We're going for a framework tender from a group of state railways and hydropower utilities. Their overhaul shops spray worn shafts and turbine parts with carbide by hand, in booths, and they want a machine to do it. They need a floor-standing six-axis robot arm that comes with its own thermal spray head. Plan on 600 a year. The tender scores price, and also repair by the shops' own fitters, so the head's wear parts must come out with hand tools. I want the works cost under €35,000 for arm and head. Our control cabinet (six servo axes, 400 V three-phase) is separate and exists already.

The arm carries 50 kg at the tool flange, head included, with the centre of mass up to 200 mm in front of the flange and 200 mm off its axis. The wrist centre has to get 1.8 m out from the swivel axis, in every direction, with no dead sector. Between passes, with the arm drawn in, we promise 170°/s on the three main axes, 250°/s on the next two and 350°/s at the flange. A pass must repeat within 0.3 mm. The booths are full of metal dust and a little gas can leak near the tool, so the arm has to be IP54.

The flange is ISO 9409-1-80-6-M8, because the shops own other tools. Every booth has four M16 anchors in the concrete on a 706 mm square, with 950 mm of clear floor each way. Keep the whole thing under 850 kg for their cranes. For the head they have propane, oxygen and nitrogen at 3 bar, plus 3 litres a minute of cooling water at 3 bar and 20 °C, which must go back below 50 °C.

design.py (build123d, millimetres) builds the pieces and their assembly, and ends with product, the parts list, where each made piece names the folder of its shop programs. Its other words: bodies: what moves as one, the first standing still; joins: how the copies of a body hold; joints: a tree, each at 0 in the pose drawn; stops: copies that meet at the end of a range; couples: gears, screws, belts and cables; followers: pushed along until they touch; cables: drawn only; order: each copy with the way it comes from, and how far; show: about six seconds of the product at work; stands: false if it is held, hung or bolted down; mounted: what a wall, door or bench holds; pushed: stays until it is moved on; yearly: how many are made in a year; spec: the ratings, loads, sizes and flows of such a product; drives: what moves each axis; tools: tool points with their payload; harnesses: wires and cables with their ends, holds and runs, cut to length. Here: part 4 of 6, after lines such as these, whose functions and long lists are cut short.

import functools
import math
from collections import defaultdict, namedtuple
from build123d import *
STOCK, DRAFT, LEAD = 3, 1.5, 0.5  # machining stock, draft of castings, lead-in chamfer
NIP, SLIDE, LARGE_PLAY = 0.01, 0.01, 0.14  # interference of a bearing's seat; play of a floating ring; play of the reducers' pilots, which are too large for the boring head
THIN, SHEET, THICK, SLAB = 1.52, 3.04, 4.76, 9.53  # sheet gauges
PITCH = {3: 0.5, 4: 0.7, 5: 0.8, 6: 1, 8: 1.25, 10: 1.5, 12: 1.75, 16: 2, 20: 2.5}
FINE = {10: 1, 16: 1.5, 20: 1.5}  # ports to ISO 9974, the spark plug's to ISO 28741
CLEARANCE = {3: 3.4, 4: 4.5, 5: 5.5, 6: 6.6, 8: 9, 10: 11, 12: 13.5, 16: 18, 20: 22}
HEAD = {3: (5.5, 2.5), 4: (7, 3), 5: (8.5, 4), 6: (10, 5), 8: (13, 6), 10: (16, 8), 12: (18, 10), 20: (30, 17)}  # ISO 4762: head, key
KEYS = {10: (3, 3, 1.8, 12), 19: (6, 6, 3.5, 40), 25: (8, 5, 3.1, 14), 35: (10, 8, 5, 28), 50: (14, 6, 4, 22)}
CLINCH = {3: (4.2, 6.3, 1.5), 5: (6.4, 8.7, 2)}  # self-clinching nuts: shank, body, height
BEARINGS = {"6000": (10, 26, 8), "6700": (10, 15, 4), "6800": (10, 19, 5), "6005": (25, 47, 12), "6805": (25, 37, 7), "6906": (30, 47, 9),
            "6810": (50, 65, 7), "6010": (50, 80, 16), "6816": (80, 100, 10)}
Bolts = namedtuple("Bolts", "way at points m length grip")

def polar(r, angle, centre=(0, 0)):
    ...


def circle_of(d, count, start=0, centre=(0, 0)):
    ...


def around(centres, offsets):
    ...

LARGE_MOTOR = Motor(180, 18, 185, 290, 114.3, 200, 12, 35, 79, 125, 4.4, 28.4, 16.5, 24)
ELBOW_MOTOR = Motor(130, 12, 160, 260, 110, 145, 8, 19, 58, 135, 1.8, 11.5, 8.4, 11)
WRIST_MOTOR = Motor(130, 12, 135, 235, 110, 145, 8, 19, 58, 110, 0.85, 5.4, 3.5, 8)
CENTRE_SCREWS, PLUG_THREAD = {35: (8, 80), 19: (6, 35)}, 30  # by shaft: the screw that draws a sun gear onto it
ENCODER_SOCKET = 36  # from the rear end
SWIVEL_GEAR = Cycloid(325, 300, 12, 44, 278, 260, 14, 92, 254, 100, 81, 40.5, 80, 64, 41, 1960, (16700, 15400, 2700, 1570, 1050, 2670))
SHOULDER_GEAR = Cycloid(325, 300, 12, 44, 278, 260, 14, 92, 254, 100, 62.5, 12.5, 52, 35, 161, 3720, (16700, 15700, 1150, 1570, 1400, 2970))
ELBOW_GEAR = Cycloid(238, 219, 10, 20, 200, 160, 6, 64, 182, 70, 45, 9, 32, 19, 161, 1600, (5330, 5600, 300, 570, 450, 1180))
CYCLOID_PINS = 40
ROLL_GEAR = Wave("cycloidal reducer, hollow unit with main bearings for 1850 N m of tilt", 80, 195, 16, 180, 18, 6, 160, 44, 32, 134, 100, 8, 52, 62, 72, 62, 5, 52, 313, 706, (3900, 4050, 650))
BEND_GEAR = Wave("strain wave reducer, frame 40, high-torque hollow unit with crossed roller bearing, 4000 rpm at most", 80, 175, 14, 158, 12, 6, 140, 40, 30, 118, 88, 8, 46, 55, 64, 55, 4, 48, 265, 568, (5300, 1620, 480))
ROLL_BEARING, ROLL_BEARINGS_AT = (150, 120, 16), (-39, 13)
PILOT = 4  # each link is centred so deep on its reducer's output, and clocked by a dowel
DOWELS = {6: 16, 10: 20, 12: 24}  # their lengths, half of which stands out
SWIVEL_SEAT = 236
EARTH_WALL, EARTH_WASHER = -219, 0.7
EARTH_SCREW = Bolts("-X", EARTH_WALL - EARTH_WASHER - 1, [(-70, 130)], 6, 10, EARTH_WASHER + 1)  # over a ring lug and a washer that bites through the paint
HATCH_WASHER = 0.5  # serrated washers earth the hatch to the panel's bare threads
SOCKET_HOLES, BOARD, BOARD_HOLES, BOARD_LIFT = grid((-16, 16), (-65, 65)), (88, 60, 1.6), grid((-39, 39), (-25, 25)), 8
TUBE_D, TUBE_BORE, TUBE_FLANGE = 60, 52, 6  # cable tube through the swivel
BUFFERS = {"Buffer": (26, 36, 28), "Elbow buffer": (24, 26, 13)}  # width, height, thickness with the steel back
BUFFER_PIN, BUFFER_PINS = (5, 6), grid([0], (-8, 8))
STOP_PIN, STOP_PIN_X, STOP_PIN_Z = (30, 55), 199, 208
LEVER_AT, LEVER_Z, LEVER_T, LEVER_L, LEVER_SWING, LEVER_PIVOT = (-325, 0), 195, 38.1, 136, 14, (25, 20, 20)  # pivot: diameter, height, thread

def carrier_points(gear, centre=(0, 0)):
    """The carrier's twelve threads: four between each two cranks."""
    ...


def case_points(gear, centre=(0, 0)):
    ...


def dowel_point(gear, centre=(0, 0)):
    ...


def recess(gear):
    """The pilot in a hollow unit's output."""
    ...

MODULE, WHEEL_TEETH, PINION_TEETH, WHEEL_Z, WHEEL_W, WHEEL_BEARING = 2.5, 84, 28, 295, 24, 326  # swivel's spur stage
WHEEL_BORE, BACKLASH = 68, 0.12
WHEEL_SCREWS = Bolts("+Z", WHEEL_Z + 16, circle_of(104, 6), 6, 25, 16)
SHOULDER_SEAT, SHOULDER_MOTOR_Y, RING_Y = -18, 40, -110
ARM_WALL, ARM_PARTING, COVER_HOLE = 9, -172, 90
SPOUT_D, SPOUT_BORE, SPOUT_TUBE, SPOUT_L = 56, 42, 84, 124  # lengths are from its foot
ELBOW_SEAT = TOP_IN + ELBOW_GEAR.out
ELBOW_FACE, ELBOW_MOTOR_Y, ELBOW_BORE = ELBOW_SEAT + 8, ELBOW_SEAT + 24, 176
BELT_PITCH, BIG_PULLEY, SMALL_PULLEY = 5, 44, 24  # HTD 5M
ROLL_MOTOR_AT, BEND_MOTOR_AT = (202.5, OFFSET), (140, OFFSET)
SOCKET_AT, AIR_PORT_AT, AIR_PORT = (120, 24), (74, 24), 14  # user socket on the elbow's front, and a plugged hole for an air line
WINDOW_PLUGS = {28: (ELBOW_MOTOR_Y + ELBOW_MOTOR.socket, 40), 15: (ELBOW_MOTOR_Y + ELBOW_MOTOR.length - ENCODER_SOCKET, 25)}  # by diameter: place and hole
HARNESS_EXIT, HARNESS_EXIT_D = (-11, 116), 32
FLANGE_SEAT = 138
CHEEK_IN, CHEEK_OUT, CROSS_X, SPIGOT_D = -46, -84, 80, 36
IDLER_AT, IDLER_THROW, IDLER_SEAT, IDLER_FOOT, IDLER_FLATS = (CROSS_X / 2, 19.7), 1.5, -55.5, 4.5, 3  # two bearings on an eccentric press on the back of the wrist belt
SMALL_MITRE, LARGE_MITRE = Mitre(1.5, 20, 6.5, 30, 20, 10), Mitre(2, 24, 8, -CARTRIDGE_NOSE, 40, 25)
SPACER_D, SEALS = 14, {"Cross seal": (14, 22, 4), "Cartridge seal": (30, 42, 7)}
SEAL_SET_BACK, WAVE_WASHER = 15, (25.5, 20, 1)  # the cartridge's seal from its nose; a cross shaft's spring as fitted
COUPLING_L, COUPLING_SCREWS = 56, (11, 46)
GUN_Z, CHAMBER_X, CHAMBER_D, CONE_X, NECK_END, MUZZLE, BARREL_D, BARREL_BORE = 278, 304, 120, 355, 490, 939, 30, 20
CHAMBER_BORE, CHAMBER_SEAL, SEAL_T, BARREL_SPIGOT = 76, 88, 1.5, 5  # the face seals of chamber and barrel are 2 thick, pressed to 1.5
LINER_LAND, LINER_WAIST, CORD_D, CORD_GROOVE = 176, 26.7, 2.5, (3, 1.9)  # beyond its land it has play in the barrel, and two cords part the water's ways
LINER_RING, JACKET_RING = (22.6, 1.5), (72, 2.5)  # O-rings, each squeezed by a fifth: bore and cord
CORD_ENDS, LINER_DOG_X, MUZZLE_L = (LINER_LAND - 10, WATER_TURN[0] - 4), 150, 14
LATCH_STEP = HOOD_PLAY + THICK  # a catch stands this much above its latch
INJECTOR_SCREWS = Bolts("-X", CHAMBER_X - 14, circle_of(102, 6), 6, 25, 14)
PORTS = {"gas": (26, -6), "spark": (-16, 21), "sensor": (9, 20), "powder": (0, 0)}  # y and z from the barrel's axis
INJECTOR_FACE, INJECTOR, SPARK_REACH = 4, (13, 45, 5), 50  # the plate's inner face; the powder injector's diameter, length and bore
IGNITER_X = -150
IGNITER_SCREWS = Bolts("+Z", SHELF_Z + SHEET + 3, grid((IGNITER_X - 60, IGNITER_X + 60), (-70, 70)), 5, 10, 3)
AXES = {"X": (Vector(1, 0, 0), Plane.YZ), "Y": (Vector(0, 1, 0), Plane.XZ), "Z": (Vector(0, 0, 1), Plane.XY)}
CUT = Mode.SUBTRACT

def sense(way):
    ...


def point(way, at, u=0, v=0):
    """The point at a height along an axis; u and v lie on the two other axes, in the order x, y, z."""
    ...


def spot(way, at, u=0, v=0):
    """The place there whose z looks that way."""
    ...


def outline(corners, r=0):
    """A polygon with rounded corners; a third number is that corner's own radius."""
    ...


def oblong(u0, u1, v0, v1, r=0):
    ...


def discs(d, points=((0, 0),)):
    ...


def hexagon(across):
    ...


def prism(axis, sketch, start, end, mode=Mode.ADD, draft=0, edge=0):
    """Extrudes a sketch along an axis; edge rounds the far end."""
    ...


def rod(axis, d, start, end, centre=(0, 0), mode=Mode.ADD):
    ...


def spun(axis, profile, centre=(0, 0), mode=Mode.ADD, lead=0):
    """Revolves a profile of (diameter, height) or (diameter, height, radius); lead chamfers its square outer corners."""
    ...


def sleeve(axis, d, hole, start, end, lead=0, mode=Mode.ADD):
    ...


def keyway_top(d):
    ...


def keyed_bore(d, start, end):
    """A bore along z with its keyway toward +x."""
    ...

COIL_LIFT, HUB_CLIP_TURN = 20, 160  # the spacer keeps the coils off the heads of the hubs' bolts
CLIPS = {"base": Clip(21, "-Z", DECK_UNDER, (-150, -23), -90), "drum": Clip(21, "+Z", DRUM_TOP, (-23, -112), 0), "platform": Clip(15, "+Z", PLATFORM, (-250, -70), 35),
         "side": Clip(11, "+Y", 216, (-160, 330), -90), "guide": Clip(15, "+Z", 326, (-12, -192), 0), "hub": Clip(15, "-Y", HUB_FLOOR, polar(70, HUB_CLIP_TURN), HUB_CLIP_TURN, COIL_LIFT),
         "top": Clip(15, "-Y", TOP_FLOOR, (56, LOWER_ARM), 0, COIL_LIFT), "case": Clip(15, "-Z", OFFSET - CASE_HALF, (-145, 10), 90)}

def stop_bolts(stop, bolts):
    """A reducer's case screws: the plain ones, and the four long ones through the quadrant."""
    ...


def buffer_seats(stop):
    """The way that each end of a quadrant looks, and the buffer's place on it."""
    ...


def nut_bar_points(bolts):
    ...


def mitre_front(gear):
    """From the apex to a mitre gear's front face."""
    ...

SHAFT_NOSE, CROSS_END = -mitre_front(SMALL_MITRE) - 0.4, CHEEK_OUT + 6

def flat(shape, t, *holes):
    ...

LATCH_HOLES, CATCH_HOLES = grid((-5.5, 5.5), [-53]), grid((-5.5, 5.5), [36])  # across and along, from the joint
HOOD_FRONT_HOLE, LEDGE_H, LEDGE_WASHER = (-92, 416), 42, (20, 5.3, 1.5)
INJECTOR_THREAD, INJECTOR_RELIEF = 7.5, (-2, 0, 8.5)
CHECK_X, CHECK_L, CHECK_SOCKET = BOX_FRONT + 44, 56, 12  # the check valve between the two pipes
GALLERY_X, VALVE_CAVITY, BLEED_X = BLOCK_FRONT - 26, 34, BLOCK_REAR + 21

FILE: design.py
# ================================================================ bought: servo motors, their flange on z = 0 and their shaft up
def turned(profile, lead=0):
    with BuildPart() as piece:
        spun("Z", profile, lead=lead)
    return piece.part


def ring(d, hole, height, lead=0):
    return turned([(hole, 0), (d, 0), (d, height), (hole, height)], lead)


def motor_sockets(motor):
    """The mouths of the power and the encoder socket, which look along +x."""
    return Pos(motor.side / 2 + 6, 0, -motor.socket), Pos(motor.side / 2 + 6, 0, ENCODER_SOCKET - motor.length)


WRIST_SOCKETS = [(0, socket.position.Z) for socket in motor_sockets(WRIST_MOTOR)]


def motor_frame(motor):
    half, rear, seat = motor.side / 2, -motor.stack, 2 * motor.shaft
    corner = (motor.pcd / 2 - HEAD[motor.m][0] / 2 - 1) * math.sqrt(2) - half + 1
    octagon = lambda a, b: outline([(s * u, s * v) for s in (1, -1) for u, v in ((a, -b), (a, b), (b, a), (-b, a))], 3)
    bolts = circle_of(motor.pcd, 4, 45)
    with BuildPart() as frame:
        prism("Z", octagon(half, 0.74 * half), -motor.flange, 0)
        sleeve("Z", motor.pilot - 0.03, 0, -1, 5, LEAD)
        prism("Z", octagon(half - 1, corner), rear, -motor.flange)
        prism("Z", octagon(half, 0.74 * half), rear, rear + 14)
        prism("Z", discs(9, circle_of(1.08 * motor.side, 4, 32)), rear - 4, rear)  # heads of the tie screws
        spun("Z", [(0, rear), (motor.side - 6, rear), (motor.side - 8, -motor.length, 10), (0, -motor.length)])
        for socket in motor_sockets(motor):
            prism("X", oblong(-16, 16, socket.position.Z - 16, socket.position.Z + 16, 3), half - 8, socket.position.X)
        if motor is LARGE_MOTOR:
            rod("X", PLUG_THREAD, half, half + 18, (0, -motor.socket))
        if motor is WRIST_MOTOR:
            prism("X", discs(12, WRIST_SOCKETS), half - 2, half + 6, CUT)
        prism("Z", discs(CLEARANCE[motor.m], bolts), -motor.flange, 0, CUT)
        prism("Z", discs(HEAD[motor.m][0] + 1.5, bolts), rear - 5, rear + 14, CUT)  # the screws pass the rear bracket
        spun("Z", [(0, 6), (motor.shaft + 1, 6), (motor.shaft + 1, 0), (seat, 0), (seat, -14), (0.86 * motor.side, -14), (0.86 * motor.side, rear + 14), (seat, rear + 14), (seat, rear),
                   (0.86 * motor.side, rear), (0.86 * motor.side, 5 - motor.length), (0, 5 - motor.length)], mode=CUT)
    return frame.part


def motor_stator(motor):
    low, d = 20 - motor.stack, motor.side
    with BuildPart() as stator:
        spun("Z", [(0.5 * d, -34), (0.56 * d, -34), (0.56 * d, -20, 5), (0.8 * d, -20, 5), (0.8 * d, -34), (0.86 * d, -34),
                   (0.86 * d, low + 14), (0.8 * d, low + 14), (0.8 * d, low, 5), (0.56 * d, low, 5), (0.56 * d, low + 14), (0.5 * d, low + 14)])
    return stator.part


def motor_rotor(motor):
    """Shaft with its key, the magnet core, the brake's friction disc and the encoder's code disc."""
    width, height, depth, length = KEYS[motor.shaft]
    with BuildPart() as rotor:
        sleeve("Z", motor.shaft, 0, 22 - motor.length, motor.reach, LEAD)
        rod("Z", 0.5 * motor.side - 2, 34 - motor.stack, -34)
        rod("Z", 0.62 * motor.side, -motor.stack - 13, -motor.stack - 7)
        rod("Z", 0.4 * motor.side, 22 - motor.length, 24 - motor.length)
        prism("X", oblong(-width / 2, width / 2, motor.reach - 3 - length, motor.reach - 3, width / 2 - 0.1), 0, motor.shaft / 2 + height - depth)
        rod("Z", CENTRE_SCREWS[motor.shaft][0], motor.reach - 24, motor.reach, mode=CUT)
    return rotor.part


def motor_brake(motor):
    """Spring-applied: end plate, and armature with its coil, on both sides of the friction disc."""
    top, hole, d = -motor.stack, 2 * motor.shaft + 2, motor.side
    return turned([(hole, top), (0.78 * d, top), (0.78 * d, top - 52), (hole, top - 52), (hole, top - 13.2), (0.66 * d, top - 13.2), (0.66 * d, top - 6.8), (hole, top - 6.8)])


def motor_encoder(motor):
    low, d = 5 - motor.length, motor.side
    return turned([(0, low), (0.56 * d, low), (0.56 * d, low + 26), (0.46 * d, low + 26), (0.46 * d, low + 16), (0, low + 16)])


def motor_bearing(motor):
    return ring(2 * motor.shaft, motor.shaft + 0.06, 14, LEAD)


def make_angled_plug():
    """On a socket's mouth at z = 0; the cable leaves along +x."""
    with BuildPart() as plug:
        spun("Z", [(0, 12.5), (PLUG_THREAD, 12.5), (PLUG_THREAD, 0), (46, 0), (46, 22), (38, 24), (38, 60), (42, 62), (42, 100, 18), (0, 100)])
        spun("X", [(0, 0), (36, 0), (36, 34), (40, 36), (40, 54), (26, 62), (0, 62)], (0, 78))
    return plug.part


def make_low_plug():
    """An angled M12 plug, placed likewise."""
    with BuildPart() as plug:
        spun("Z", [(0, -7), (12, -7), (12, 0), (18, 0), (18, 26, 4), (0, 26)])
        spun("X", [(0, 0), (15, 0), (15, 22), (10, 30), (0, 30)], (0, 17))
    return plug.part


# ================================================================ bought: reducers
def cycloid_sizes(gear):
    """Radius of the pin circle, throw of the cranks, and heights: rear plate, two discs, front plate, planets."""
    pins = round(0.47 * gear.carrier)
    return pins, round(0.018 * pins, 1), [round(3 + share * (gear.out - 3)) for share in (0, 0.19, 0.22, 0.37, 0.53, 0.78)]


def cycloid_case(gear):
    pins, _, z = cycloid_sizes(gear)
    bore = gear.carrier + 1
    with BuildPart() as case:
        spun("Z", [(gear.pilot - 24, -gear.depth), (gear.pilot - 0.04, -gear.depth), (gear.pilot - 0.04, 0), (gear.od, 0), (gear.od, gear.flange), (gear.body, gear.flange), (gear.body, gear.out - PILOT - 2),
                   (bore, gear.out - PILOT - 2), (bore, z[4]), (2 * pins, z[4]), (2 * pins, z[1]), (bore, z[1]), (bore, 2), (gear.pilot - 24, 2)], lead=LEAD)
        prism("Z", discs(0.08 * pins, circle_of(2 * pins, CYCLOID_PINS)), z[1] + 1, z[4] - 1)
        prism("Z", discs(CLEARANCE[gear.m], case_points(gear)), 0, gear.flange, CUT)
    return case.part


def cycloid_bearing(gear):
    z = cycloid_sizes(gear)[2]
    return ring(gear.carrier + 1, 0.88 * gear.carrier + 0.06, z[1] - z[0], LEAD)


def cycloid_carrier(gear):
    pins, throw, z = cycloid_sizes(gear)
    seat, shoulder, cranks = 0.88 * gear.carrier, z[4] + z[1] - z[0] + 0.05, circle_of(2 * gear.crank_r, 3)
    with BuildPart() as carrier:
        spun("Z", [(0, z[4]), (seat, z[4]), (seat, shoulder), (gear.carrier, shoulder), (gear.carrier, gear.out), (0, gear.out)], lead=LEAD)
        prism("Z", discs(0.32 * pins - 2 * throw - 1, circle_of(2 * gear.crank_r, 3, 60)), z[1], z[4])
        rod("Z", seat, z[0], z[1])
        rod("Z", gear.neck + 2, 0, gear.out, mode=CUT)
        prism("Z", discs(0.2 * pins + 0.06, cranks), 0, gear.out, CUT)
        prism("Z", discs(2 * (gear.crank_r - gear.sun_r) + 2, cranks), z[5], gear.out, CUT)
        prism("Z", discs(gear.m, carrier_points(gear)), gear.out - 19, gear.out, CUT)
        rod("Z", gear.m, gear.out - DOWELS[gear.m] / 2, gear.out, dowel_point(gear), CUT)
    return carrier.part


def cycloid_crank(gear):
    """Two opposed eccentrics with their needle rollers, and the planet wheel at its pitch circle."""
    pins, throw, z = cycloid_sizes(gear)
    with BuildPart() as crank:
        rod("Z", 0.2 * pins, z[0], gear.out - 3)
        for s, low in ((1, z[2]), (-1, z[3])):
            rod("Z", 0.32 * pins - 0.06, low, low + z[3] - z[2] - 1, (s * throw, 0))
        rod("Z", 2 * (gear.crank_r - gear.sun_r) - 0.4, z[5] + 0.2, gear.out - 3)
    return crank.part


def cycloid_disc(gear):
    pins, throw, z = cycloid_sizes(gear)
    n, rim = CYCLOID_PINS, []
    for k in range(8 * (n - 1)):
        t = 45 * k / (n - 1)
        path, normal = Vector(polar(pins, t)) - Vector(polar(throw, n * t)), Vector(polar(pins, t)) - Vector(polar(n * throw, n * t))
        rim.append(tuple(path - normal.normalized() * (0.04 * pins + 0.25))[:2])
    return flat(outline(rim), z[3] - z[2] - 1, discs(0.32 * pins, circle_of(2 * gear.crank_r, 6)), discs(gear.neck + 2 * throw + 2))


SUN_SOCKETS = {SHOULDER_GEAR: LARGE_MOTOR.reach + SHOULDER_SEAT - SHOULDER_MOTOR_Y, ELBOW_GEAR: ELBOW_MOTOR.reach + ELBOW_SEAT - ELBOW_MOTOR_Y}  # where the shaft ends


def cycloid_input(gear):
    """The sun gear: hollow, with a flange for the swivel wheel, or with a keyed socket for a motor's shaft."""
    z, sun = cycloid_sizes(gear)[2], 2 * gear.sun_r
    with BuildPart() as shaft:
        if gear is SWIVEL_GEAR:
            face = SWIVEL_SEAT - WHEEL_Z
            spun("Z", [(gear.bore, face - 4), (WHEEL_BORE - 0.03, face - 4), (WHEEL_BORE - 0.03, face), (120, face), (120, face + 12), (gear.neck, face + 12), (gear.neck, z[5]), (sun, z[5]), (sun, gear.out - 3), (gear.bore, gear.out - 3)])
            prism("Z", discs(6, WHEEL_SCREWS.points), face, face + 12, CUT)
        else:
            spun("Z", [(0, -16), (gear.neck, -16), (gear.neck, z[5] - 2), (sun, z[5] - 2), (sun, gear.out - 3), (0, gear.out - 3)], lead=LEAD)
            keyed_bore(gear.bore, -16, SUN_SOCKETS[gear])
            m = CENTRE_SCREWS[gear.bore][0]
            spun("Z", [(0, 0), (CLEARANCE[m], 0), (CLEARANCE[m], gear.out - 3 - m), (HEAD[m][0] + 0.5, gear.out - 3 - m), (HEAD[m][0] + 0.5, gear.out), (0, gear.out)], mode=CUT)
    return shaft.part


def wave_floor(gear):
    """The roll's output reaches back through both of its bearings."""
    return ROLL_BEARINGS_AT[0] - 2 if gear is ROLL_GEAR else 2


def wave_housing(gear):
    front, floor = gear.out - (1 if gear.bore else 7), wave_floor(gear)
    with BuildPart() as case:
        spun("Z", [(gear.shaft + 0.9, -gear.depth), (gear.body - 0.03, -gear.depth), (gear.body - 0.03, 0), (gear.od - 0.03, 0), (gear.od - 0.03, gear.flange), (gear.body, gear.flange), (gear.body, front),
                   (gear.face + 0.9, front), (gear.face + 0.9, floor), (gear.shaft + 0.9, floor)], lead=LEAD)
        prism("Z", discs(CLEARANCE[gear.m], circle_of(gear.pcd, gear.count)), 0, gear.flange, CUT)
        for z in ROLL_BEARINGS_AT * (gear is ROLL_GEAR):
            rod("Z", ROLL_BEARING[0], z, z + ROLL_BEARING[2], mode=CUT)
    return case.part


def wave_output(gear):
    with BuildPart() as disc:
        sleeve("Z", gear.face - 0.03, gear.shaft + 0.9 if gear.bore else 0, wave_floor(gear) + 0.3, gear.out, LEAD)
        prism("Z", discs(gear.out_m, circle_of(gear.out_pcd, 12)), gear.out - 13, gear.out, CUT)
        if gear.bore:
            spun("Z", [(0, gear.out - PILOT - 1), (recess(gear), gear.out - PILOT - 1), (recess(gear), gear.out - LEAD), (recess(gear) + 2 * LEAD, gear.out), (0, gear.out)], mode=CUT)
            rod("Z", 6, gear.out - DOWELS[6] / 2, gear.out, dowel_point(gear), CUT)
        for z in ROLL_BEARINGS_AT * (gear is ROLL_GEAR):
            sleeve("Z", ROLL_BEARING[0], ROLL_BEARING[1] - 0.06, z - 0.05, z + ROLL_BEARING[2] + 0.05, mode=CUT)
    return disc.part


def wave_input(gear):
    """Hollow, with six threads in its end, or solid with a keyed stub."""
    with BuildPart() as shaft:
        if gear.bore:
            spun("Z", [(gear.bore, -gear.tail), (gear.hub, -gear.tail), (gear.hub, -gear.depth - 0.4), (gear.shaft, -gear.depth - 0.4), (gear.shaft, gear.out - 1), (gear.bore, gear.out - 1)])
            prism("Z", discs(gear.hub_m, circle_of(gear.hub_pcd, 6)), -gear.tail, -gear.depth - 0.4, CUT)
        else:
            tip = CROSS_X - SHAFT_NOSE - FLANGE_SEAT
            spun("Z", [(0, 1.7), (gear.shaft, 1.7), (gear.shaft, -gear.tail), (10, -gear.tail), (10, tip), (4, tip), (4, tip + 10), (0, tip + 10)])
            prism("X", oblong(-1.5, 1.5, tip + 3, tip + 15), 4, keyway_top(10) - 0.2)
    return shaft.part

# ================================================================ bought: gears, belts, bearings
def mitre_gear(gear):
    """A straight mitre gear with its apex at the origin; a tooth and the keyway lie toward +x."""
    m, root2 = gear.module, math.sqrt(2)
    cone = m * gear.teeth / root2  # also the pitch radius on the back cone
    on_cone = lambda share, h: (root2 * share * (cone + h), share * (cone - h) / root2)
    roll = lambda r: math.tan(a := math.acos(min(cone * math.cos(math.radians(20)) / r, 1))) - a
    half = lambda h: math.degrees(root2 * ((math.pi * m / 4 - 0.04) / cone + roll(cone) - roll(cone + h)))
    heights = [m * h for h in (-1.25, -0.7, -0.2, 0.4, 1.05)]
    star = [polar((cone + h) / (cone - h), 360 * k / gear.teeth + s * half(h)) for k in range(gear.teeth) for s in (-1, 1) for h in heights[::-s]]
    toe, front, heel = 1 - gear.face / cone, mitre_front(gear), on_cone(1, -1.6 * m)
    boss = min(gear.hub, gear.bore + (2.8 if gear.bore < 20 else 6))
    with BuildPart() as mitre:
        loft([Pos(0, 0, z) * outline([(u * z, v * z) for u, v in star]).face() for z in (5, gear.back + 1)], ruled=True)
        spun("Z", [(0, front), (2 * (root2 * toe * cone - front), front), on_cone(toe, m), on_cone(1, m), heel, (gear.hub, heel[1]), (gear.hub, gear.back - 1), (boss, gear.back - 1), (boss, gear.back), (0, gear.back)], mode=Mode.INTERSECT)
        keyed_bore(gear.bore, 0, gear.back)
        if gear is LARGE_MITRE:
            rod("Y", 6, 0, gear.hub, (0, gear.back - 9), CUT)
    return mitre.part


def pulley_r(teeth):
    """Over the teeth."""
    return teeth * BELT_PITCH / (2 * math.pi) - 0.57


def pulley(teeth, bore, driving):
    """HTD 5M for a belt of 15, its hub on z = 0; the large ones have a set screw in the hub.
    The driven one has its flange by the hub and the driving one opposite, so that it slides into the belt."""
    r, (hub, length) = pulley_r(teeth), (max(bore + 16, 40), 8) if teeth == BIG_PULLEY else (14, 4)
    with BuildPart() as wheel:
        rod("Z", 2 * r, length + 1.5, length + 18.5)
        prism("Z", discs(3.1, circle_of(2 * r - 1.2, teeth)), length + 1.5, length + 18.5, CUT)
        for z, flanged in ((length, not driving), (length + 18.5, driving)):
            rod("Z", 2 * r + (5 if flanged else -5), z, z + 1.5)
        rod("Z", hub, 0, length)
        keyed_bore(bore, 0, length + 20)
        if teeth == BIG_PULLEY:
            rod("Y", 6, 0, hub, (0, 4), CUT)
    return wheel.part


def belt(teeth, span):
    """Round two like pulleys, at the origin and at x = span; the teeth in mesh aren't drawn."""
    r = pulley_r(teeth)
    with BuildPart() as loop:
        with BuildSketch():
            with Locations((span / 2, 0)):
                SlotCenterToCenter(span, 2 * r + 3.5)
                SlotCenterToCenter(span, 2 * r + 0.02, mode=CUT)
                with GridLocations(BELT_PITCH, 2 * r, int(span / BELT_PITCH) - 4, 2):
                    Circle(1.5)
        extrude(amount=7.5, both=True)
    return loop.part


def wrist_belt():
    """The idler bends its upper run inward."""
    r, back, idler = pulley_r(SMALL_PULLEY), 1.75, BEARINGS["6000"][1] / 2 + 0.01
    wrap = math.degrees(math.asin((r + back + idler) / math.hypot(*IDLER_AT)) - math.atan2(IDLER_AT[1], IDLER_AT[0]))
    far = lambda p: (CROSS_X - p[0], p[1])
    with BuildPart() as loop:
        with BuildSketch():
            for out, mode in ((back, Mode.ADD), (0.01, CUT)):
                low, leaves, meets = (0, -r - out), polar(r + out, 90 - wrap), polar(idler + back - out, 270 - wrap, IDLER_AT)
                with BuildLine():
                    ThreePointArc(low, (-r - out, 0), leaves)
                    Line(leaves, meets)
                    ThreePointArc(meets, polar(idler + back - out, 270, IDLER_AT), far(meets))
                    Line(far(meets), far(leaves))
                    ThreePointArc(far(leaves), far((-r - out, 0)), far(low))
                    Line(far(low), low)
                make_face(mode=mode)
            with Locations((CROSS_X / 2, -r)), GridLocations(BELT_PITCH, 0, int(CROSS_X / BELT_PITCH) - 4, 1):
                Circle(1.5)
        extrude(amount=7.5, both=True)
    return loop.part


def make_coupling():
    """Two hubs and the bellows between them, into which the motor's shaft reaches."""
    folds = [(d, 21 + 3 * k + z) for k in range(5) for d, z in ((32, 0), (32, 0.8), (39, 0.8), (39, 2.2), (32, 2.2))][:-1]
    with BuildPart() as coupling:
        spun("Z", [(0, 0), (12.8, 0), (12.8, 1), (36, 1), (36, 21), *folds, (32, 35.2), (32, 36), (40, 36), (40, COUPLING_L), (0, COUPLING_L)])
        rod("Z", 30, 21, 36, mode=CUT)
        keyed_bore(10, 0, 21)
        keyed_bore(19, 36, COUPLING_L)
        for way, z in zip("YX", COUPLING_SCREWS):
            rod(way, 6, 0, 21, (0, z), CUT)
    return coupling.part


def lip_seal(shaft, d, width):
    """Its open side, which looks toward the grease, lies on z = 0."""
    return turned([(d, 0), (d, width), (shaft + 1, width), (shaft - 0.2, 0.4 * width), (shaft + 1.5, 0.25 * width), (shaft + 3, 0.75 * width), (d - 2, 0.75 * width), (d - 2, 0)])


def bearing_ring(name, outer):
    bore, d, width = BEARINGS[name]
    race, rib = bore + 0.32 * (d - bore), bore + 0.45 * (d - bore)
    g, seat = 0.03 * outer, d if outer else bore - NIP  # the bore at the low end of its tolerance
    return turned([(seat, 0), (race + 2 * g, 0), (race + 2 * g, 0.3 * width - g), (rib + 2 * g, 0.3 * width - g), (rib + 2 * g, 0.7 * width + g), (race + 2 * g, 0.7 * width + g), (race + 2 * g, width), (seat, width)])


def parallel_key(d):
    width, height, _, length = KEYS[d]
    with BuildPart() as key:
        with BuildSketch():
            SlotOverall(length, width)
        extrude(amount=height)
    return key.part


# ================================================================ bought: fasteners and fittings
def cap_screw(m, length):
    head, key = HEAD[m]
    with BuildPart() as screw:
        spun("Z", [(0, -length), (m, -length), (m, 0), (head, 0), (head, 0.9 * m), (head - 0.2 * m, m), (0, m)])
        prism("Z", hexagon(key), 0.45 * m, m, CUT)
    return screw.part


def set_screw(m, length):
    with BuildPart() as screw:
        spun("Z", [(0, -length), (0.7 * m, -length), (m, 0.15 * m - length), (m, 0), (0, 0)])
        prism("Z", hexagon(m / 2), -0.4 * m, 0, CUT)
    return screw.part


def make_lever_pivot():
    d, height, m = LEVER_PIVOT
    with BuildPart() as screw:
        spun("Z", [(0, -27), (m, -27), (m, 0), (d, 0), (d, height), (36, height), (36, height + 16), (0, height + 16)], lead=0.3)
        prism("Z", hexagon(12), height + 8, height + 16, CUT)
    return screw.part


def stop_pad(width, height, t):
    with BuildPart() as pad:
        prism("Z", oblong(-width / 2, width / 2, -height / 2, height / 2, 1), 0, t)
        for centre in BUFFER_PINS:
            spun("Z", [(0, -BUFFER_PIN[1]), (BUFFER_PIN[0] + 2 * NIP, -BUFFER_PIN[1]), (BUFFER_PIN[0] + 2 * NIP, 2), (0, 2)], centre, lead=LEAD)
    return pad.part


def nut(m, across, height):
    return flat(hexagon(across), height, discs(m))


def fitting(m, thread, across, nose, bore=0, socket=0):
    """A thread below z = 0, a hexagon, then steps of (diameter, length); socket is the pipe that it takes, down to the hexagon."""
    with BuildPart() as part:
        rod("Z", m, -thread, 0)
        prism("Z", hexagon(across), 0, z := 8)
        for d, length in nose:
            sleeve("Z", d, 0, z - 1, z := z + length, LEAD)
        if bore:
            rod("Z", bore, -thread, z, mode=CUT)
        if socket:
            rod("Z", socket, 8, z, mode=CUT)
    return part.part


def tipped(d, reach, *sizes):
    """A fitting with a nose beyond its thread: a spark plug's electrodes, or a valve's seat on the floor of its cavity."""
    with BuildPart() as part:
        add(fitting(*sizes))
        rod("Z", d, -reach, 0)
    return part.part


def make_dog_screw():
    with BuildPart() as screw:
        add(set_screw(6, 7))
        rod("Z", 4, -10, -6)
    return screw.part


def make_eye_bolt():
    with BuildPart() as eye:
        spun("Z", [(0, -30), (20, -30), (20, 0), (40, 0), (40, 6), (26, 14), (0, 14)])
        with Locations((0, 0, 38)):
            Torus(28, 8, rotation=(90, 0, 0))
    return eye.part


def make_user_socket():
    """A round socket with its cap; the thread goes through the panel."""
    return turned([(0, -16), (32, -16), (32, 0), (46, 0), (46, 4), (40, 4), (40, 8), (44, 8), (44, 24, 4), (0, 24)])


def make_main_socket():
    with BuildPart() as socket:
        prism("Z", oblong(-21.5, 21.5, -70, 70, 4), 0, 4)
        prism("Z", oblong(-20, 20, -59.5, 59.5, 5), 4, 29)
        prism("Z", oblong(-17, 17, -55.5, 55.5, 3), 12, 29, CUT)
        prism("Z", oblong(-17, 17, -55.5, 55.5, 3), -8, 0)
        prism("Z", discs(CLEARANCE[4], SOCKET_HOLES), 0, 4, CUT)
    return socket.part


def grommet(hole, t, way):
    """Its groove takes the sheet, and its diaphragm gives with what passes through."""
    lip, body, web = hole + 5, hole - 4, (t - 1) / 2
    return turned([(body, -2), (lip, -2, 1), (lip, 0), (hole, 0), (hole, t), (lip, t), (lip, t + 2, 1), (body, t + 2), (body, web + 1), (way, web + 1), (way, web), (body, web)])


def cable_bush(hole, rim, way):
    """Pushed into a bore below z = 0; its lip closes round the harness."""
    return turned([(hole - 6, -12), (hole - 1, -12), (hole + 0.3, -10), (hole + 0.3, 0), (rim, 0), (rim, 2), (way, 4), (way, 2.5), (hole - 6, 0)])


def make_standoff():
    with BuildPart() as standoff:
        prism("Z", hexagon(5.5), 0, BOARD_LIFT)
        rod("Z", 3, -4, 0)
        rod("Z", 3, BOARD_LIFT - 6, BOARD_LIFT, mode=CUT)
    return standoff.part


def clip_eye(d):
    return d / 2 + 12, d / 2 + 2


def p_clip(d):
    with BuildPart() as clip:
        prism("Z", oblong(-8, clip_eye(d)[0] - 1, -7, 7), 0, 2)
        rod("Y", d + 3.9, -7, 7, clip_eye(d))
        rod("Y", d, -7, 7, clip_eye(d), CUT)
        rod("Z", CLEARANCE[6], 0, 2, mode=CUT)
    return clip.part


def make_latch():
    """Shut. The joint lies at y = 0, the catch beyond it."""
    with BuildPart() as latch:
        add(flat(oblong(-10, 10, -58, -4, 3), 1.2, discs(CLEARANCE[3], LATCH_HOLES)))
        prism("X", outline([(-47, 1.2, 0), (-6, 1.2, 0), (-6, 14), (-24, 14), (-47, 7)], 3), -7, 7)
        prism("X", oblong(-44, -9, 1.2, 6), -5.8, 5.8, CUT)
        prism("Z", oblong(-10, 10, -20, 15.5, 3) - oblong(-7.5, 7.5, -17.5, 13, 1), LATCH_STEP + 3, LATCH_STEP + 5.5)
    return latch.part


def make_catch(rise=0):
    with BuildPart() as catch:
        add(flat(oblong(-10, 10, 4, 41, 3), 1.2, discs(CLEARANCE[3], CATCH_HOLES)))
        prism("X", outline([(5, 1.2), (13, 1.2), (13, 8 + rise), (10, 8 + rise)]), -6, 6)
    return catch.part


def make_pressure_sensor():
    return turned([(8, -10), (16, -10), (16, 4), (32, 6), (32, 44), (18, 48), (18, 52), (0, 52), (0, 0), (8, 0)])


def make_check_valve(d):
    """A pipe bottoms in each end."""
    near, far = CHECK_SOCKET, CHECK_L - CHECK_SOCKET
    return turned([(8, 0), (15, 0), (15, 14), (d, 16), (d, 40), (15, 42), (15, CHECK_L), (8, CHECK_L), (8, far), (5, far), (5, near), (8, near)])


ELBOW_FITTING = (20, 15)  # from the port to the hose's mouth: along x, and up


def make_water_elbow():
    with BuildPart() as elbow:
        add(fitting(10, 6, 14, [(13, 14)]))
        rod("X", 12.5, 0, ELBOW_FITTING[0], (0, ELBOW_FITTING[1]))
        rod("Z", 6, -6, ELBOW_FITTING[1] + 4, mode=CUT)
        rod("X", 5.5, 0, ELBOW_FITTING[0], (0, ELBOW_FITTING[1]), CUT)
    return elbow.part


# ================================================================ the list of pieces
GREY, DARK_GREY, BRIGHT = "#a9adab paint", "#66716f paint", "stainless steel"
IRON, CAST_ALU, ALU, STAINLESS, MILD, SHAFT_STEEL = "ductile iron", "aluminium A356", "aluminium 6061-T6", "stainless steel 304", "mild steel S235", "alloy steel 42CrMo4"
MADE = {
    (MILD, "black paint"): ["Floor plate"],
    ("cast iron", DARK_GREY): ["Base"],
    (IRON, GREY): ["Turret", "Lower arm"],
    (CAST_ALU, GREY): ["Shoulder guide", "Elbow housing", "Elbow duct", "Belt case", "Motor cover", "Forearm", "Wrist head", "Wrist yoke", "Wrist cheek"],
    (ALU, GREY): ["Shoulder cover", "Elbow cover", "Side plate", "Cheek cover", "Wrist cap", "Elbow adapter", "Roll flange", "Belt lid"],
    (MILD, DARK_GREY): ["Connector panel", "Battery hatch"],
    (MILD, GREY): ["Socket plate", "Window cover"],
    (MILD, "zinc steel"): ["Hose post", "Post foot"],
    ("steel C45", "brass"): ["Tool flange"],
    ("steel C45", "blackened steel"): ["Cable tube", "Cartridge", "Shaft collar", "Roll sleeve", "Bend stub", "Idler eccentric", "Nut bar", "Pinion washer"],
    ("structural steel S355", "blackened steel"): ["Stop lever", "Shoulder stop", "Elbow stop"],
    (SHAFT_STEEL, "bright steel"): ["Bend nose", "Bend tube", "Bend tail", "Steady sleeve", "Flange shaft", "Cross shaft", "Cross spacer", "Swivel wheel", "Swivel pinion"],
    ("acetal (POM)", "white plastic"): ["Clamp foot", "Clamp cap"],
    ("FR4", "green plastic"): ["Battery board"],
    (ALU, "black paint"): ["Tool adapter"],
    (ALU, "aluminium"): ["Harness spout", "Carrier plate", "Gun leg", "Gun saddle", "Pillar"],
    ("aluminium 5052-H32", "aluminium"): ["Shelf"],
    (STAINLESS, BRIGHT): ["Case side", "Case strip", "Shelf spacer", "Case front", "Case rear", "Chamber", "Chamber liner", "Injector plate", "Barrel", "Barrel liner", "Barrel flange", "Large collar", "Small collar", "Muzzle",
                          "Sensor pipe", "Powder pipe", "Valve block"],
    ("copper", "copper"): ["Gas pipe", "Feed pipe", "Powder injector"],
    ("acrylic", "clear"): ["Hood top", "Hood side", "Hood front", "Hood rear", "Hood ledge"],
}
SHAPES, PIECES, PLACES, BODIES = {}, {}, defaultdict(list), defaultdict(list)
JOINS, JOINTS, COUPLES, ORDER, CLIPPED = [], [], [], [], {}
for (material, finish), names in MADE.items():
    for name in names:
        folder = name.lower().replace(" ", "_")
        SHAPES[name], PIECES[name] = globals()["make_" + folder], {"folder": folder, "material": material, "finish": finish}


def bought(name, sold_as, function, *sizes, **more):
    SHAPES[name], PIECES[name] = functools.partial(function, *sizes), {"bought": sold_as, **more}
    return name


def thread(d, start, end, points=((0, 0),), way="Z", male=False, pitch=None):
    return [{"male": male, "d": d, "pitch": pitch or PITCH[d], "from": list(point(way, start, *p)), "to": list(point(way, end, *p))} for p in points]


def screw_in(name, sold_as, m, length, *sizes, finish=BRIGHT, grams=30, pitch=None):
    return bought(name, sold_as, fitting, m, length, *sizes, finish=finish, grams=grams, threads=thread(m, 0, -length, male=True, pitch=pitch))


PIECES["Powder injector"]["threads"] = thread(10, INJECTOR_RELIEF[0], -INJECTOR_THREAD, way="X", male=True, pitch=FINE[10])
PIECES["Injector plate"]["threads"] = thread(10, INJECTOR_FACE, -INJECTOR_SCREWS.grip, PORTS.values(), "X", pitch=FINE[10])
STEEL = {"material": "alloy steel", "finish": "bright steel"}
bought("Anchor stud", "ROD M16x60", turned, [(0, -60), (16, -60), (16, 0), (0, 0)], finish="zinc steel")  # it goes on into the concrete
bought("Anchor washer", "ISO7089 M16", ring, 30, 17, 3, finish="zinc steel")
bought("Anchor nut", "ISO4032 M16", nut, 16, 24, 14.8, finish="zinc steel")
bought("Eye bolt", "eye bolt DIN 580 M20, 1200 kg", make_eye_bolt, material="steel", finish=GREY, grams=450, threads=thread(20, 0, -30, male=True))
screw_in("Blanking plug", "screw plug M10", 10, 10, 14, [], finish="brass", grams=15)
bought("Port plug", "hexagon socket screw plug M10 x 1, with sealing thread locker", set_screw, 10, 10, material="steel", finish="zinc steel", threads=thread(10, 0, -10, male=True, pitch=FINE[10]))
screw_in("Shoulder plug", "hexagon head screw plug DIN 910 M10 x 1, with sealing ring", 10, 8, 13, [], finish="zinc steel", grams=12, pitch=FINE[10])
screw_in("Grease plug", "screw plug M6, with sealing ring", 6, 6, 13, [], finish="blackened steel", grams=6)
bought("Tube seal", "rotary lip seal 60 x 75 x 8, NBR", turned, [(75, 0), (75, 8), (61, 8), (59.8, 3), (62, 2), (64, 6), (71, 6), (71, 0)], material="rubber NBR", finish="black rubber", grams=15)
for name, sizes in SEALS.items():
    bought(name, "rotary lip seal {} x {} x {}, FKM".format(*sizes), lip_seal, *sizes, material="rubber FKM", finish="black rubber")
for d, length in DOWELS.items():
    bought(f"Dowel {d}", f"ISO2338 {d}x{length}", ring, d + NIP, 0, length, LEAD, finish="bright steel")
bought("Stop pin", "hardened and ground pin, {} m6 x {}".format(*STOP_PIN), ring, STOP_PIN[0] + NIP, 0, STOP_PIN[1], 1, material="alloy steel", finish="blackened steel")
bought("Lever pivot", "shoulder screw ISO 7379, {} x {}, M{}, 12.9".format(*LEVER_PIVOT), make_lever_pivot, threads=thread(LEVER_PIVOT[2], 0, -27, male=True), **STEEL)
for (name, sizes), grams in zip(BUFFERS.items(), (52, 24)):
    bought(name, "stop pad {} x {} x {}, fabric-laminated NBR for 69 MPa, bonded to a steel back of 3 with two grooved pins".format(*sizes), stop_pad, *sizes, material="rubber NBR", finish="black rubber", grams=grams)
bought("Hole plug", f"closed rubber grommet for a hole of {AIR_PORT} in sheet of 1.5", turned,
       [(0, -2), (AIR_PORT + 2, -2), (AIR_PORT + 2, 0), (AIR_PORT, 0), (AIR_PORT, THIN), (AIR_PORT + 5, THIN), (AIR_PORT + 5, THIN + 2.5, 1.5), (0, THIN + 2.5)], material="rubber NBR", finish="grey rubber")
bought("End washer", "washer DIN 9021 M4", ring, 12, 4.3, 1, material="steel", finish="zinc steel")
bought("Wave washer", "wave spring washer for a bearing of 26, {} x {}, 2 high when free, 50 N at {}".format(*WAVE_WASHER), ring, *WAVE_WASHER, material="spring steel", finish="blackened steel", grams=0.5)
bought("Nut M3", "ISO10511 M3", nut, 3, 5.5, 4, finish=BRIGHT)
bought("Nut M5", "ISO7040 M5", nut, 5, 8, 6.2, finish=BRIGHT)
bought("Nut M8", "ISO4032 M8", nut, 8, 13, 6.8, finish="zinc steel")
bought("Hood washer", "wide washer {} x {} x {}, stainless".format(*LEDGE_WASHER), ring, *LEDGE_WASHER, material="stainless steel", finish=BRIGHT)
bought("Earth screw", f"ISO4762 M{EARTH_SCREW.m}x{EARTH_SCREW.length}", cap_screw, EARTH_SCREW.m, EARTH_SCREW.length, finish="zinc steel")
bought("Earth lock washer", "serrated lock washer DIN 6798 A 6.4", ring, 11, 6.4, EARTH_WASHER, material="steel", finish="zinc steel")
bought("Hatch lock washer", "serrated lock washer DIN 6798 A 4.3", ring, 8, 4.3, HATCH_WASHER, material="steel", finish="zinc steel")
for m, (shank, body, height) in CLINCH.items():
    bought(f"Clinch nut M{m}", f"CLINCH M{m}", turned, [(m, -0.9), (shank, -0.9), (shank, 0), (body, 0), (body, height), (m, height)], finish=BRIGHT)
PIECES["Clinch nut M3"]["material"] = "hardened stainless steel A286"  # harder than the stainless case that it is pressed into
RUBBER = {"material": "rubber NBR", "finish": "black rubber"}
bought("Cover grommet", f"slit diaphragm grommet {SPOUT_D} for a hole of {COVER_HOLE} in sheet of 3", grommet, COVER_HOLE, SHEET, SPOUT_D, **RUBBER)
for d, (_, hole) in WINDOW_PLUGS.items():
    bought(f"Plug grommet {d}", f"diaphragm grommet {d} for a hole of {hole} in sheet of 1.5", grommet, hole, THIN, d, **RUBBER)
bought("Tube bush", f"slit rubber cable bush with a rain lip, for a bore of {TUBE_BORE}", cable_bush, TUBE_BORE, TUBE_D + 12, CLIPS["drum"].d + 1, **RUBBER)
bought("Elbow bush", f"slit rubber cable bush for a bore of {HARNESS_EXIT_D}", cable_bush, HARNESS_EXIT_D, HARNESS_EXIT_D + 3, CLIPS["case"].d + 1, **RUBBER)
bought("Clip spacer", f"spacer sleeve 14 x 6.4 x {COIL_LIFT}", ring, 14, 6.4, COIL_LIFT, material="steel", finish="zinc steel")
bought("Set screw", "ISO4026 M6x8", set_screw, 6, 8)
bought("Pinion set screw", "ISO4026 M8x10", set_screw, 8, 10)
bought("Tool pin", "ISO2338 8x20", ring, 8 + NIP, 0, 20)
for d in (10, 25, 50):
    bought(f"Key {KEYS[d][0]}", "parallel key DIN 6885-{4}, {0} x {1} x {3}".format(*KEYS[d], 1 if d == 10 else 3), parallel_key, d, material="steel", finish="bright steel")
bought("Small mitre gear", "ground mitre gear, module 1.5, 20 teeth, bore 10, keyway", mitre_gear, SMALL_MITRE, **STEEL)
bought("Large mitre gear", "ground mitre gear, module 2, 24 teeth, bore 25, keyway 8 to DIN 6885-3", mitre_gear, LARGE_MITRE, threads=thread(6, 20, 12.5, [(0, LARGE_MITRE.back - 9)], "Y"), **STEEL)
for name, bore in (("Motor pulley", 19), ("Bend pulley", 25), ("Roll pulley", 50)):
    bought(name, f"timing pulley HTD 5M, {BIG_PULLEY} teeth, 15 mm belt, one flange, bore {bore}, keyway {KEYS[bore][0]}", pulley, BIG_PULLEY, bore, bore == WRIST_MOTOR.shaft,
           material="aluminium", finish="aluminium", threads=thread(6, max(bore / 2 + 8, 20), bore / 2, [(0, 4)], "Y"))
for name, driving in (("Wrist pulley", False), ("Wrist drive pulley", True)):
    bought(name, f"timing pulley HTD 5M, {SMALL_PULLEY} teeth, 15 mm belt, one flange {'opposite' if driving else 'by'} the hub, bore 10, keyway 3", pulley, SMALL_PULLEY, 10, driving, material="aluminium", finish="aluminium")
for name, teeth, span in (("Roll belt", BIG_PULLEY, ROLL_MOTOR_AT[0]), ("Bend belt", BIG_PULLEY, BEND_MOTOR_AT[0])):
    bought(name, f"timing belt HTD 5M, 15 wide, endless, {2 * span + teeth * BELT_PITCH:g} long", belt, teeth, span, material="rubber", finish="black rubber")
bought("Wrist belt", "timing belt HTD 5M, 15 wide, endless, 285 long", wrist_belt, material="rubber", finish="black rubber")
bought("Coupling", "metal bellows coupling 40 x 56, 15 N m, for 0.2 mm and 1.5 degrees of offset, keyed bores 10 and 19", make_coupling, material="stainless steel", finish=BRIGHT, grams=220,
       threads=thread(6, 18, 5, [(0, COUPLING_SCREWS[0])], "Y") + thread(6, 20, 12, [(0, COUPLING_SCREWS[1])], "X"))
bought("Motor plug", "angled round power plug, size 24, 7 pins, 46 A 600 V", make_angled_plug, finish="#3f4a2a paint", grams=220, threads=thread(PLUG_THREAD, 0, 12.5, pitch=1.5))
for name, kind in (("Wrist motor plug", "power plug, 6 pins, 12 A 630 V"), ("Wrist encoder plug", "plug, 8 pins, screened")):
    bought(name, "angled M12 " + kind, make_low_plug, finish="black plastic", grams=25, threads=thread(12, 0, -7, male=True, pitch=1))
bought("Main socket", "heavy-duty modular bulkhead socket, size 24, 400 V: crimp contacts 4 x 70 A, 8 x 40 A and 36 x 10 A, in a frame with two earth terminals", make_main_socket, finish="grey paint", grams=340)
bought("Signal socket", "heavy-duty bulkhead socket, size 24, 64 crimp contacts, 10 A 250 V", make_main_socket, finish="grey paint", grams=190)
bought("User socket", "round panel socket M32 with cap, 4 pins used, 3 A 60 V", make_user_socket, finish="black plastic", grams=70, threads=thread(32, 0, -16, male=True, pitch=1.5))
for m, across in ((32, 38), (16, 21)):
    bought(f"Lock nut M{m}", f"lock nut M{m} x 1.5", nut, m, across, 5, material="brass", finish="nickel", threads=thread(m, 0, 5, pitch=1.5))
bought("Standoff", "male-female standoff M3 x 8 + 4", make_standoff, material="brass", finish="brass", threads=thread(3, 0, -4, male=True) + thread(3, BOARD_LIFT, BOARD_LIFT - 6))
bought("Latch", "toggle latch 74 x 20, stainless, 500 N, its loop gives 1.5 mm", make_latch, material="stainless steel", finish=BRIGHT, grams=22)
bought("Catch", "catch plate 37 x 20 for a toggle latch, stainless", make_catch, material="stainless steel", finish=BRIGHT, grams=6)
bought("Tall catch", "catch plate 37 x 20 with a tall hook, for a toggle latch, stainless", make_catch, LATCH_STEP, material="stainless steel", finish=BRIGHT, grams=8)
# The fittings come with their sealing rings.
screw_in("Union", "stainless compression union M10 x 1 for pipe 8, 250 bar, with a copper ring", 10, 10, 15, [(15, 12)], 5, 8, pitch=FINE[10])
bought("Spark plug", f"burner spark plug M10 x 1, thread 19 long, gap {SPARK_REACH} from its seat, with cap", tipped, 8, SPARK_REACH, 10, 19, 16, [(11, 30), (14, 18)], finish=BRIGHT, grams=65,
       threads=thread(10, 0, -19, male=True, pitch=FINE[10]))
bought("Dog screw", "stainless set screw M6 x 10 with a dog point of 4, with thread sealant", make_dog_screw, material="stainless steel", finish=BRIGHT, threads=thread(6, 0, -7, male=True))
screw_in("Bulkhead union", "bulkhead union M16 x 1.5, bored through 8", 16, 10, 22, [(19, 14)], 8, pitch=1.5, grams=50)
screw_in("Rear gland", "cable gland M32 x 1.5", 32, 10, 38, [(34, 20)], 20, pitch=1.5, finish="nickel", grams=90)
# Left- and right-hand nuts of two sizes to EN 560: the hoses can't be swapped. Each is crimped on its barbed tail.
ARRESTER, TAIL_L = (24, 30), 30
screw_in("Hose nipple", "flashback arrester for propane, M16 x 1.5, with union nut G3/8 left-hand, barbed tail and crimp ferrule", 16, 12, 22, [ARRESTER, (22, 14), (34, TAIL_L)], 8, finish="brass", grams=210, pitch=FINE[16])
screw_in("Oxygen nipple", "flashback arrester for oxygen, M16 x 1.5, with union nut G1/4 right-hand, barbed tail and crimp ferrule", 16, 12, 22, [ARRESTER, (18, 14), (24, TAIL_L)], 6, finish="brass", grams=160, pitch=FINE[16])
screw_in("Purge fitting", "push-in fitting M16 x 1.5 for hose 8", 16, 12, 19, [(15, 12)], 6, pitch=FINE[16])
screw_in("Bleed jet", "gas jet M5, orifice 0.5, 8 litres a minute at 3 bar", 5, 6, 8, [], 0.5, finish="brass", grams=4)
screw_in("Gallery plug", "screw plug M16 x 1.5", 16, 12, 19, [], pitch=FINE[16])
screw_in("Powder valve", "bulkhead powder dosing valve M16 x 1.5, solenoid 24 V 8 W, normally shut, carbide seat, 100 bar, compression ends for 8", 16, 22, 26, [(38, 46), (15, 14)], 5, grams=320, pitch=FINE[16])
bought("Gas valve", "cartridge solenoid valve M20 x 1.5, 24 V 8 W, potted coil, normally shut, with FKM seals", tipped, 12, VALVE_CAVITY, 20, 14, 26, [(38, 46), (16, 6)],
       finish="black plastic", grams=280, threads=thread(20, 0, -14, male=True, pitch=FINE[20]))
bought("Check valve", "in-line check valve with flame arrester, compression ends for pipe 8", make_check_valve, 20, material="brass", finish="copper", grams=80)
bought("Powder check valve", "in-line check valve, carbide ball and seat, 200 bar, 400 C, compression ends for pipe 8", make_check_valve, 16, material="stainless steel", finish=BRIGHT, grams=65)
bought("Water elbow", "swivel elbow M10 x 1 taper, push-in for hose 8, 16 bar", make_water_elbow, material="brass", finish="nickel", grams=28, threads=thread(10, 0, -6, male=True, pitch=FINE[10]))
for name, (bore, cord) in {"Liner ring": LINER_RING, "Jacket ring": JACKET_RING, "Barrel ring": (BARREL_D, 2)}.items():
    bought(name, f"ORING {bore}x{cord}", Solid.make_torus, (bore + cord) / 2, cord / 2, material="rubber FKM", finish="black rubber")
bought("Liner cord", f"round sealing cord {CORD_D}, FKM, cut to {CORD_ENDS[1] - CORD_ENDS[0]}", ring, CORD_D, 0, CORD_ENDS[1] - CORD_ENDS[0], material="rubber FKM", finish="black rubber")
bought("Chamber ring", f"graphite sealing ring {CHAMBER_BORE} x {CHAMBER_SEAL} x 2, drawn as pressed", ring, CHAMBER_SEAL, CHAMBER_BORE, SEAL_T, finish="dark grey paint", grams=3)
bought("Pressure sensor", "pressure transmitter 0 to 60 bar, 4 to 20 mA, compression end for pipe 8", make_pressure_sensor, finish=BRIGHT, grams=160)


def make_ignition_unit():
    with BuildPart() as unit:
        add(flat(oblong(-70, 70, -80, 80, 5), 3, discs(CLEARANCE[5], around(IGNITER_SCREWS.points, [(-IGNITER_X, 0)]))))
        prism("Z", oblong(-70, 70, -60, 60, 6), 3, 80, edge=4)
    return unit.part


bought("Ignition unit", "potted pulse ignition unit 24 V 60 W, IP67, with a moulded spark lead boot, four valve outputs and a sensor input, on an earthed steel foot", make_ignition_unit, finish="black plastic", grams=1800)


# ================================================================ putting it together
class Link:
    """A body and a frame on it. Its methods place copies and give the step of the order that fits them."""

    def __init__(self, body, frame):
        self.body, self.frame = body, frame

    def moved(self, place, body=None):
        return Link(body or self.body, self.frame * place)

    def at(self, *p):
        return [round(v, 3) for v in (self.frame * Pos(*p)).position]

    def way(self, way):
        along = AXES[way[-1]][0] * sense(way) if isinstance(way, str) else Vector(way).normalized()
        return [round(v, 6) for v in (self.frame * Pos(along)).position - self.frame.position]

    def put(self, name, *places):
        copies = []
        for place in places or [Location()]:
            PLACES[name].append(self.frame * place)
            copies.append(f"{name}-{len(PLACES[name])}")
        BODIES[self.body] += copies
        return copies

    def step(self, copies, way="+Z", travel=120, then=None):
        """then: the way out of a narrow place, after the first move."""
        if then:
            return {"put": copies, "path": [[round(v * far, 4) for v in self.way(w)] for w, far in ((way, travel), (then, 250))]}
        return {"put": copies, "from": self.way(way), "travel": travel}

    def fit(self, name, *places, way="+Z", travel=120, then=None, **joins):
        """joins: press="Turret-1" joins each copy to that one."""
        copies = self.put(name, *places)
        JOINS.extend([copy, other, kind] for kind, other in joins.items() for copy in copies)
        return self.step(copies, way, travel, then)

    def screws(self, bolts, travel=0, then=None):
        name = bought(f"Screw M{bolts.m}x{bolts.length}", f"ISO4762 M{bolts.m}x{bolts.length}", cap_screw, bolts.m, bolts.length, finish="zinc steel")
        return self.fit(name, *[spot(bolts.way, bolts.at, *p) for p in bolts.points], way=bolts.way, travel=travel or bolts.length + 2, then=then)

    def nuts(self, name, bolts, then=None):
        way = "+-"[sense(bolts.way) > 0] + bolts.way[-1]
        return self.fit(name, *[spot(way, bolts.at + sense(way) * bolts.grip, *p) for p in bolts.points], way=way, travel=12, then=then)

    def clinch(self, m, way, at, points, sheet):
        return self.fit(f"Clinch nut M{m}", *[spot(way, at, *p) for p in points], way=way, travel=10, press=sheet)

    def screws_from_the_side(self, bolts, travel=0):
        return [self.screws(bolts._replace(points=[p]), travel, then=tuple(point(bolts.way, 0, *p))) for p in bolts.points]

    def hinge(self, name, on, way="+Z", limits=None):
        JOINTS.append({"name": name, "type": "hinge", "on": on.body, "moves": self.body, "at": self.at(0, 0, 0), "axis": self.way(way), **({"range": limits} if limits else {})})
        return self

    def turning(self, name, place, way="+Z", limits=None):
        """A shaft that turns all round on this link."""
        return self.moved(place, name).hinge(name, self, way, limits)


def group(name, *steps):
    ORDER.append({"group": name, "steps": [{"put": steps[0]["put"]}, *steps[1:]]})
    return ["@" + name]


def last(name):
    return f"{name}-{len(PLACES[name])}"


def couple(follows, drive, between, **how):
    COUPLES.append({"follows": follows, "drive": drive, "between": between, **how})


def rearward(x):
    """A hub on a shaft that lies along x: its z looks back along the shaft, its keyway up."""
    return Plane((x, 0, 0), (0, 0, 1), (-1, 0, 0)).location


def bearing(size, shaft, place, housing, on, within=None):
    """A sealed ball bearing: its inner ring is pressed on the copy `on`, its outer ring `within` another, or left to float."""
    sold_as = "ball bearing {} 2RS C3, {} x {} x {}".format(size, *BEARINGS[size])
    rings = [link.put(bought(f"Bearing {size} {side} ring", sold_as, bearing_ring, size, side == "outer", **STEEL), place)[0] for side, link in (("inner", shaft), ("outer", Link(housing.body, shaft.frame)))]
    JOINS.extend([copy, seat, "press"] for copy, seat in zip(rings, (on, within)) if seat)
    return rings


def dowel(link, d, way, face, points, within):
    return link.fit(f"Dowel {d}", *[spot(way, face - sense(way) * DOWELS[d] / 2, *p) for p in points], way=way, travel=30, press=within)


def stop_steps(name, stop, link, bolts, centre=(0, 0)):
    """A reducer's case screws, and the quadrant with its buffers under four of them."""
    seat, (plain, long) = link.moved(spot("-Y", bolts.at, *centre) * Rot(0, 0, stop.quadrant)), stop_bolts(stop, bolts)
    quadrant = group(name.lower(), seat.fit(name), *[seat.fit(stop.buffer, spot(way, 0, *place), way=way, travel=20, press=f"{name}-1") for way, place in buffer_seats(stop)])
    return link.screws(plain), link.step(quadrant, "-Y"), link.screws(long)


def nut_bars(bolts):
    way = "+-"[sense(bolts.way) > 0] + "X"
    return elbow.fit("Nut bar", *[spot(way, bolts.at + sense(way) * bolts.grip, *p) for p in nut_bar_points(bolts)], way=way)


def key(shaft, d, x, then=None):
    return shaft.fit(f"Key {KEYS[d][0]}", Pos(x, 0, d / 2 - KEYS[d][2]), travel=5, then=then)


def locked(link, bore, z, then=None):
    """The set screw of a hub."""
    return link.fit("Set screw", spot("+Y", bore / 2 + 8, 0, z), way="+Y", travel=27 if then else 14, then=then)


def end_screw(shaft, way, x):
    return shaft.fit("End washer", spot(way, x), way=way, travel=5), shaft.screws(Bolts(way, x + sense(way), [(0, 0)], 4, 8, 1))


def servo(name, motor, link, rotor):
    """A servo motor with brake and encoder, as it is sold."""
    sold_as = f"AC servo motor {motor.kw} kW 400 V, {motor.torque} N m, {motor.amps} A, 1500 rpm rated, 5000 rpm at most, 24 V brake, absolute encoder, shaft seal, flange {motor.side}"
    parts = [("frame", motor_frame, 0.2, "black paint", link, []), ("stator", motor_stator, 0.42, "copper", link, []), ("rotor", motor_rotor, 0.24, "bright steel", rotor, []),
             ("brake", motor_brake, 0.1, "zinc steel", link, []), ("encoder", motor_encoder, 0.01, "green plastic", link, []), ("bearing", motor_bearing, 0.008, "bright steel", link, [Pos(0, 0, -14), Pos(0, 0, -motor.stack)])]
    threads = {"frame": thread(PLUG_THREAD, motor.side / 2 + 6, motor.side / 2 + 18, [(0, -motor.socket)], "X", True, 1.5) * (motor is LARGE_MOTOR)
               + thread(12, motor.side / 2 + 6, motor.side / 2 - 2, WRIST_SOCKETS, "X", pitch=1) * (motor is WRIST_MOTOR),
               "rotor": thread(CENTRE_SCREWS[motor.shaft][0], motor.reach, motor.reach - 24)}
    return [copy for part, function, share, finish, on, places in parts
            for copy in on.put(bought(f"{name} motor {part}", sold_as, function, motor, finish=finish, grams=round(1000 * share * motor.kg), threads=threads.get(part, [])), *places)]


def centre_screw(rotor, gear):
    m, length = CENTRE_SCREWS[gear.bore]
    return rotor.screws(Bolts("+Z", gear.out - 3 - m, [(0, 0)], m, length, 0), length + 20)


def cycloid(joint, gear, case, carrier, shaft, sign):
    """A cycloidal reducer as it is sold. sign: how its carrier turns in its case as the joint's angle grows."""
    name, (_, throw, z) = joint.capitalize(), cycloid_sizes(gear)
    sold_as = f"cycloidal reducer {gear.od}, {gear.ratio} to 1, {gear.torque} N m, with main bearings and seal" + ", hollow" * (gear is SWIVEL_GEAR)
    part = lambda word, function, k, **more: bought(f"{name} reducer {word}", sold_as, function, gear, **{**STEEL, "grams": gear.grams[k], **more})
    face = SWIVEL_SEAT - WHEEL_Z
    copies = case.put(part("case", cycloid_case, 0, finish=GREY)) + carrier.put(part("carrier", cycloid_carrier, 1, threads=thread(gear.m, gear.out, gear.out - 19, carrier_points(gear))))
    copies += shaft.put(part("sun gear", cycloid_input, 2, threads=thread(6, face, face + 12, WHEEL_SCREWS.points) * (gear is SWIVEL_GEAR)))
    copies += case.put(part("main bearing", cycloid_bearing, 3), Pos(0, 0, z[0]), Pos(0, 0, z[4]))
    couple(shaft.body, joint, [copies[2], copies[1]], ratio=sign * gear.ratio, unit=True)
    phase = -CYCLOID_PINS * (case.frame.inverse() * carrier.frame).orientation.Z
    cranks = [carrier.turning(f"{joint} crank {k + 1}", Pos(*p) * Rot(0, 0, phase)) for k, p in enumerate(circle_of(2 * gear.crank_r, 3))]
    for crank in cranks:
        copies += crank.put(part("crank", cycloid_crank, 4))
        couple(crank.body, shaft.body, [copies[-1], copies[2]], ratio=-CYCLOID_PINS / gear.ratio, unit=True)
    for k, s in enumerate((1, -1)):  # each disc rides on all three cranks, and is hinged to the last
        disc = crank.turning(f"{joint} disc {k + 1}", Pos(s * throw, 0, z[2 + k]), limits=sorted(sign * CYCLOID_PINS * end for j in JOINTS if j["name"] == joint for end in j["range"]))
        copies += Link(disc.body, carrier.frame).put(part("disc", cycloid_disc, 5), Pos(*polar(s * throw, phase), z[2 + k]) * Rot(0, 0, 180 * k))
        couple(disc.body, crank.body, [copies[-1], last(f"{name} reducer crank")], ratio=-1, unit=True)
    return copies

def wrist_reducer(joint, gear, housing, output, shaft, ratio):
    sold_as = f"{gear.kind}, sealed, {gear.ratio} to 1, {gear.torque} N m"
    part = lambda word, function, k, **more: bought(f"{joint.capitalize()} reducer {word}", sold_as, function, gear, **{**STEEL, "grams": gear.grams[k], **more})
    tip = CROSS_X - SHAFT_NOSE - FLANGE_SEAT
    threads = thread(gear.hub_m, -gear.tail, -gear.depth - 0.4, circle_of(gear.hub_pcd, 6)) if gear.bore else thread(4, tip, tip + 10)
    copies = housing.put(part("housing", wave_housing, 0, finish=GREY)) + output.put(part("output", wave_output, 1, threads=thread(gear.out_m, gear.out, gear.out - 13, circle_of(gear.out_pcd, 12))))
    copies += shaft.put(part("input", wave_input, 2, threads=threads))
    if gear is ROLL_GEAR:
        copies += housing.put(bought("Roll reducer main bearing", sold_as, ring, *ROLL_BEARING, LEAD, grams=550, **STEEL), *[Pos(0, 0, z) for z in ROLL_BEARINGS_AT])
    couple(shaft.body, joint, [copies[2], copies[0 if gear is BEND_GEAR else 1]], ratio=ratio, unit=True)
    return copies
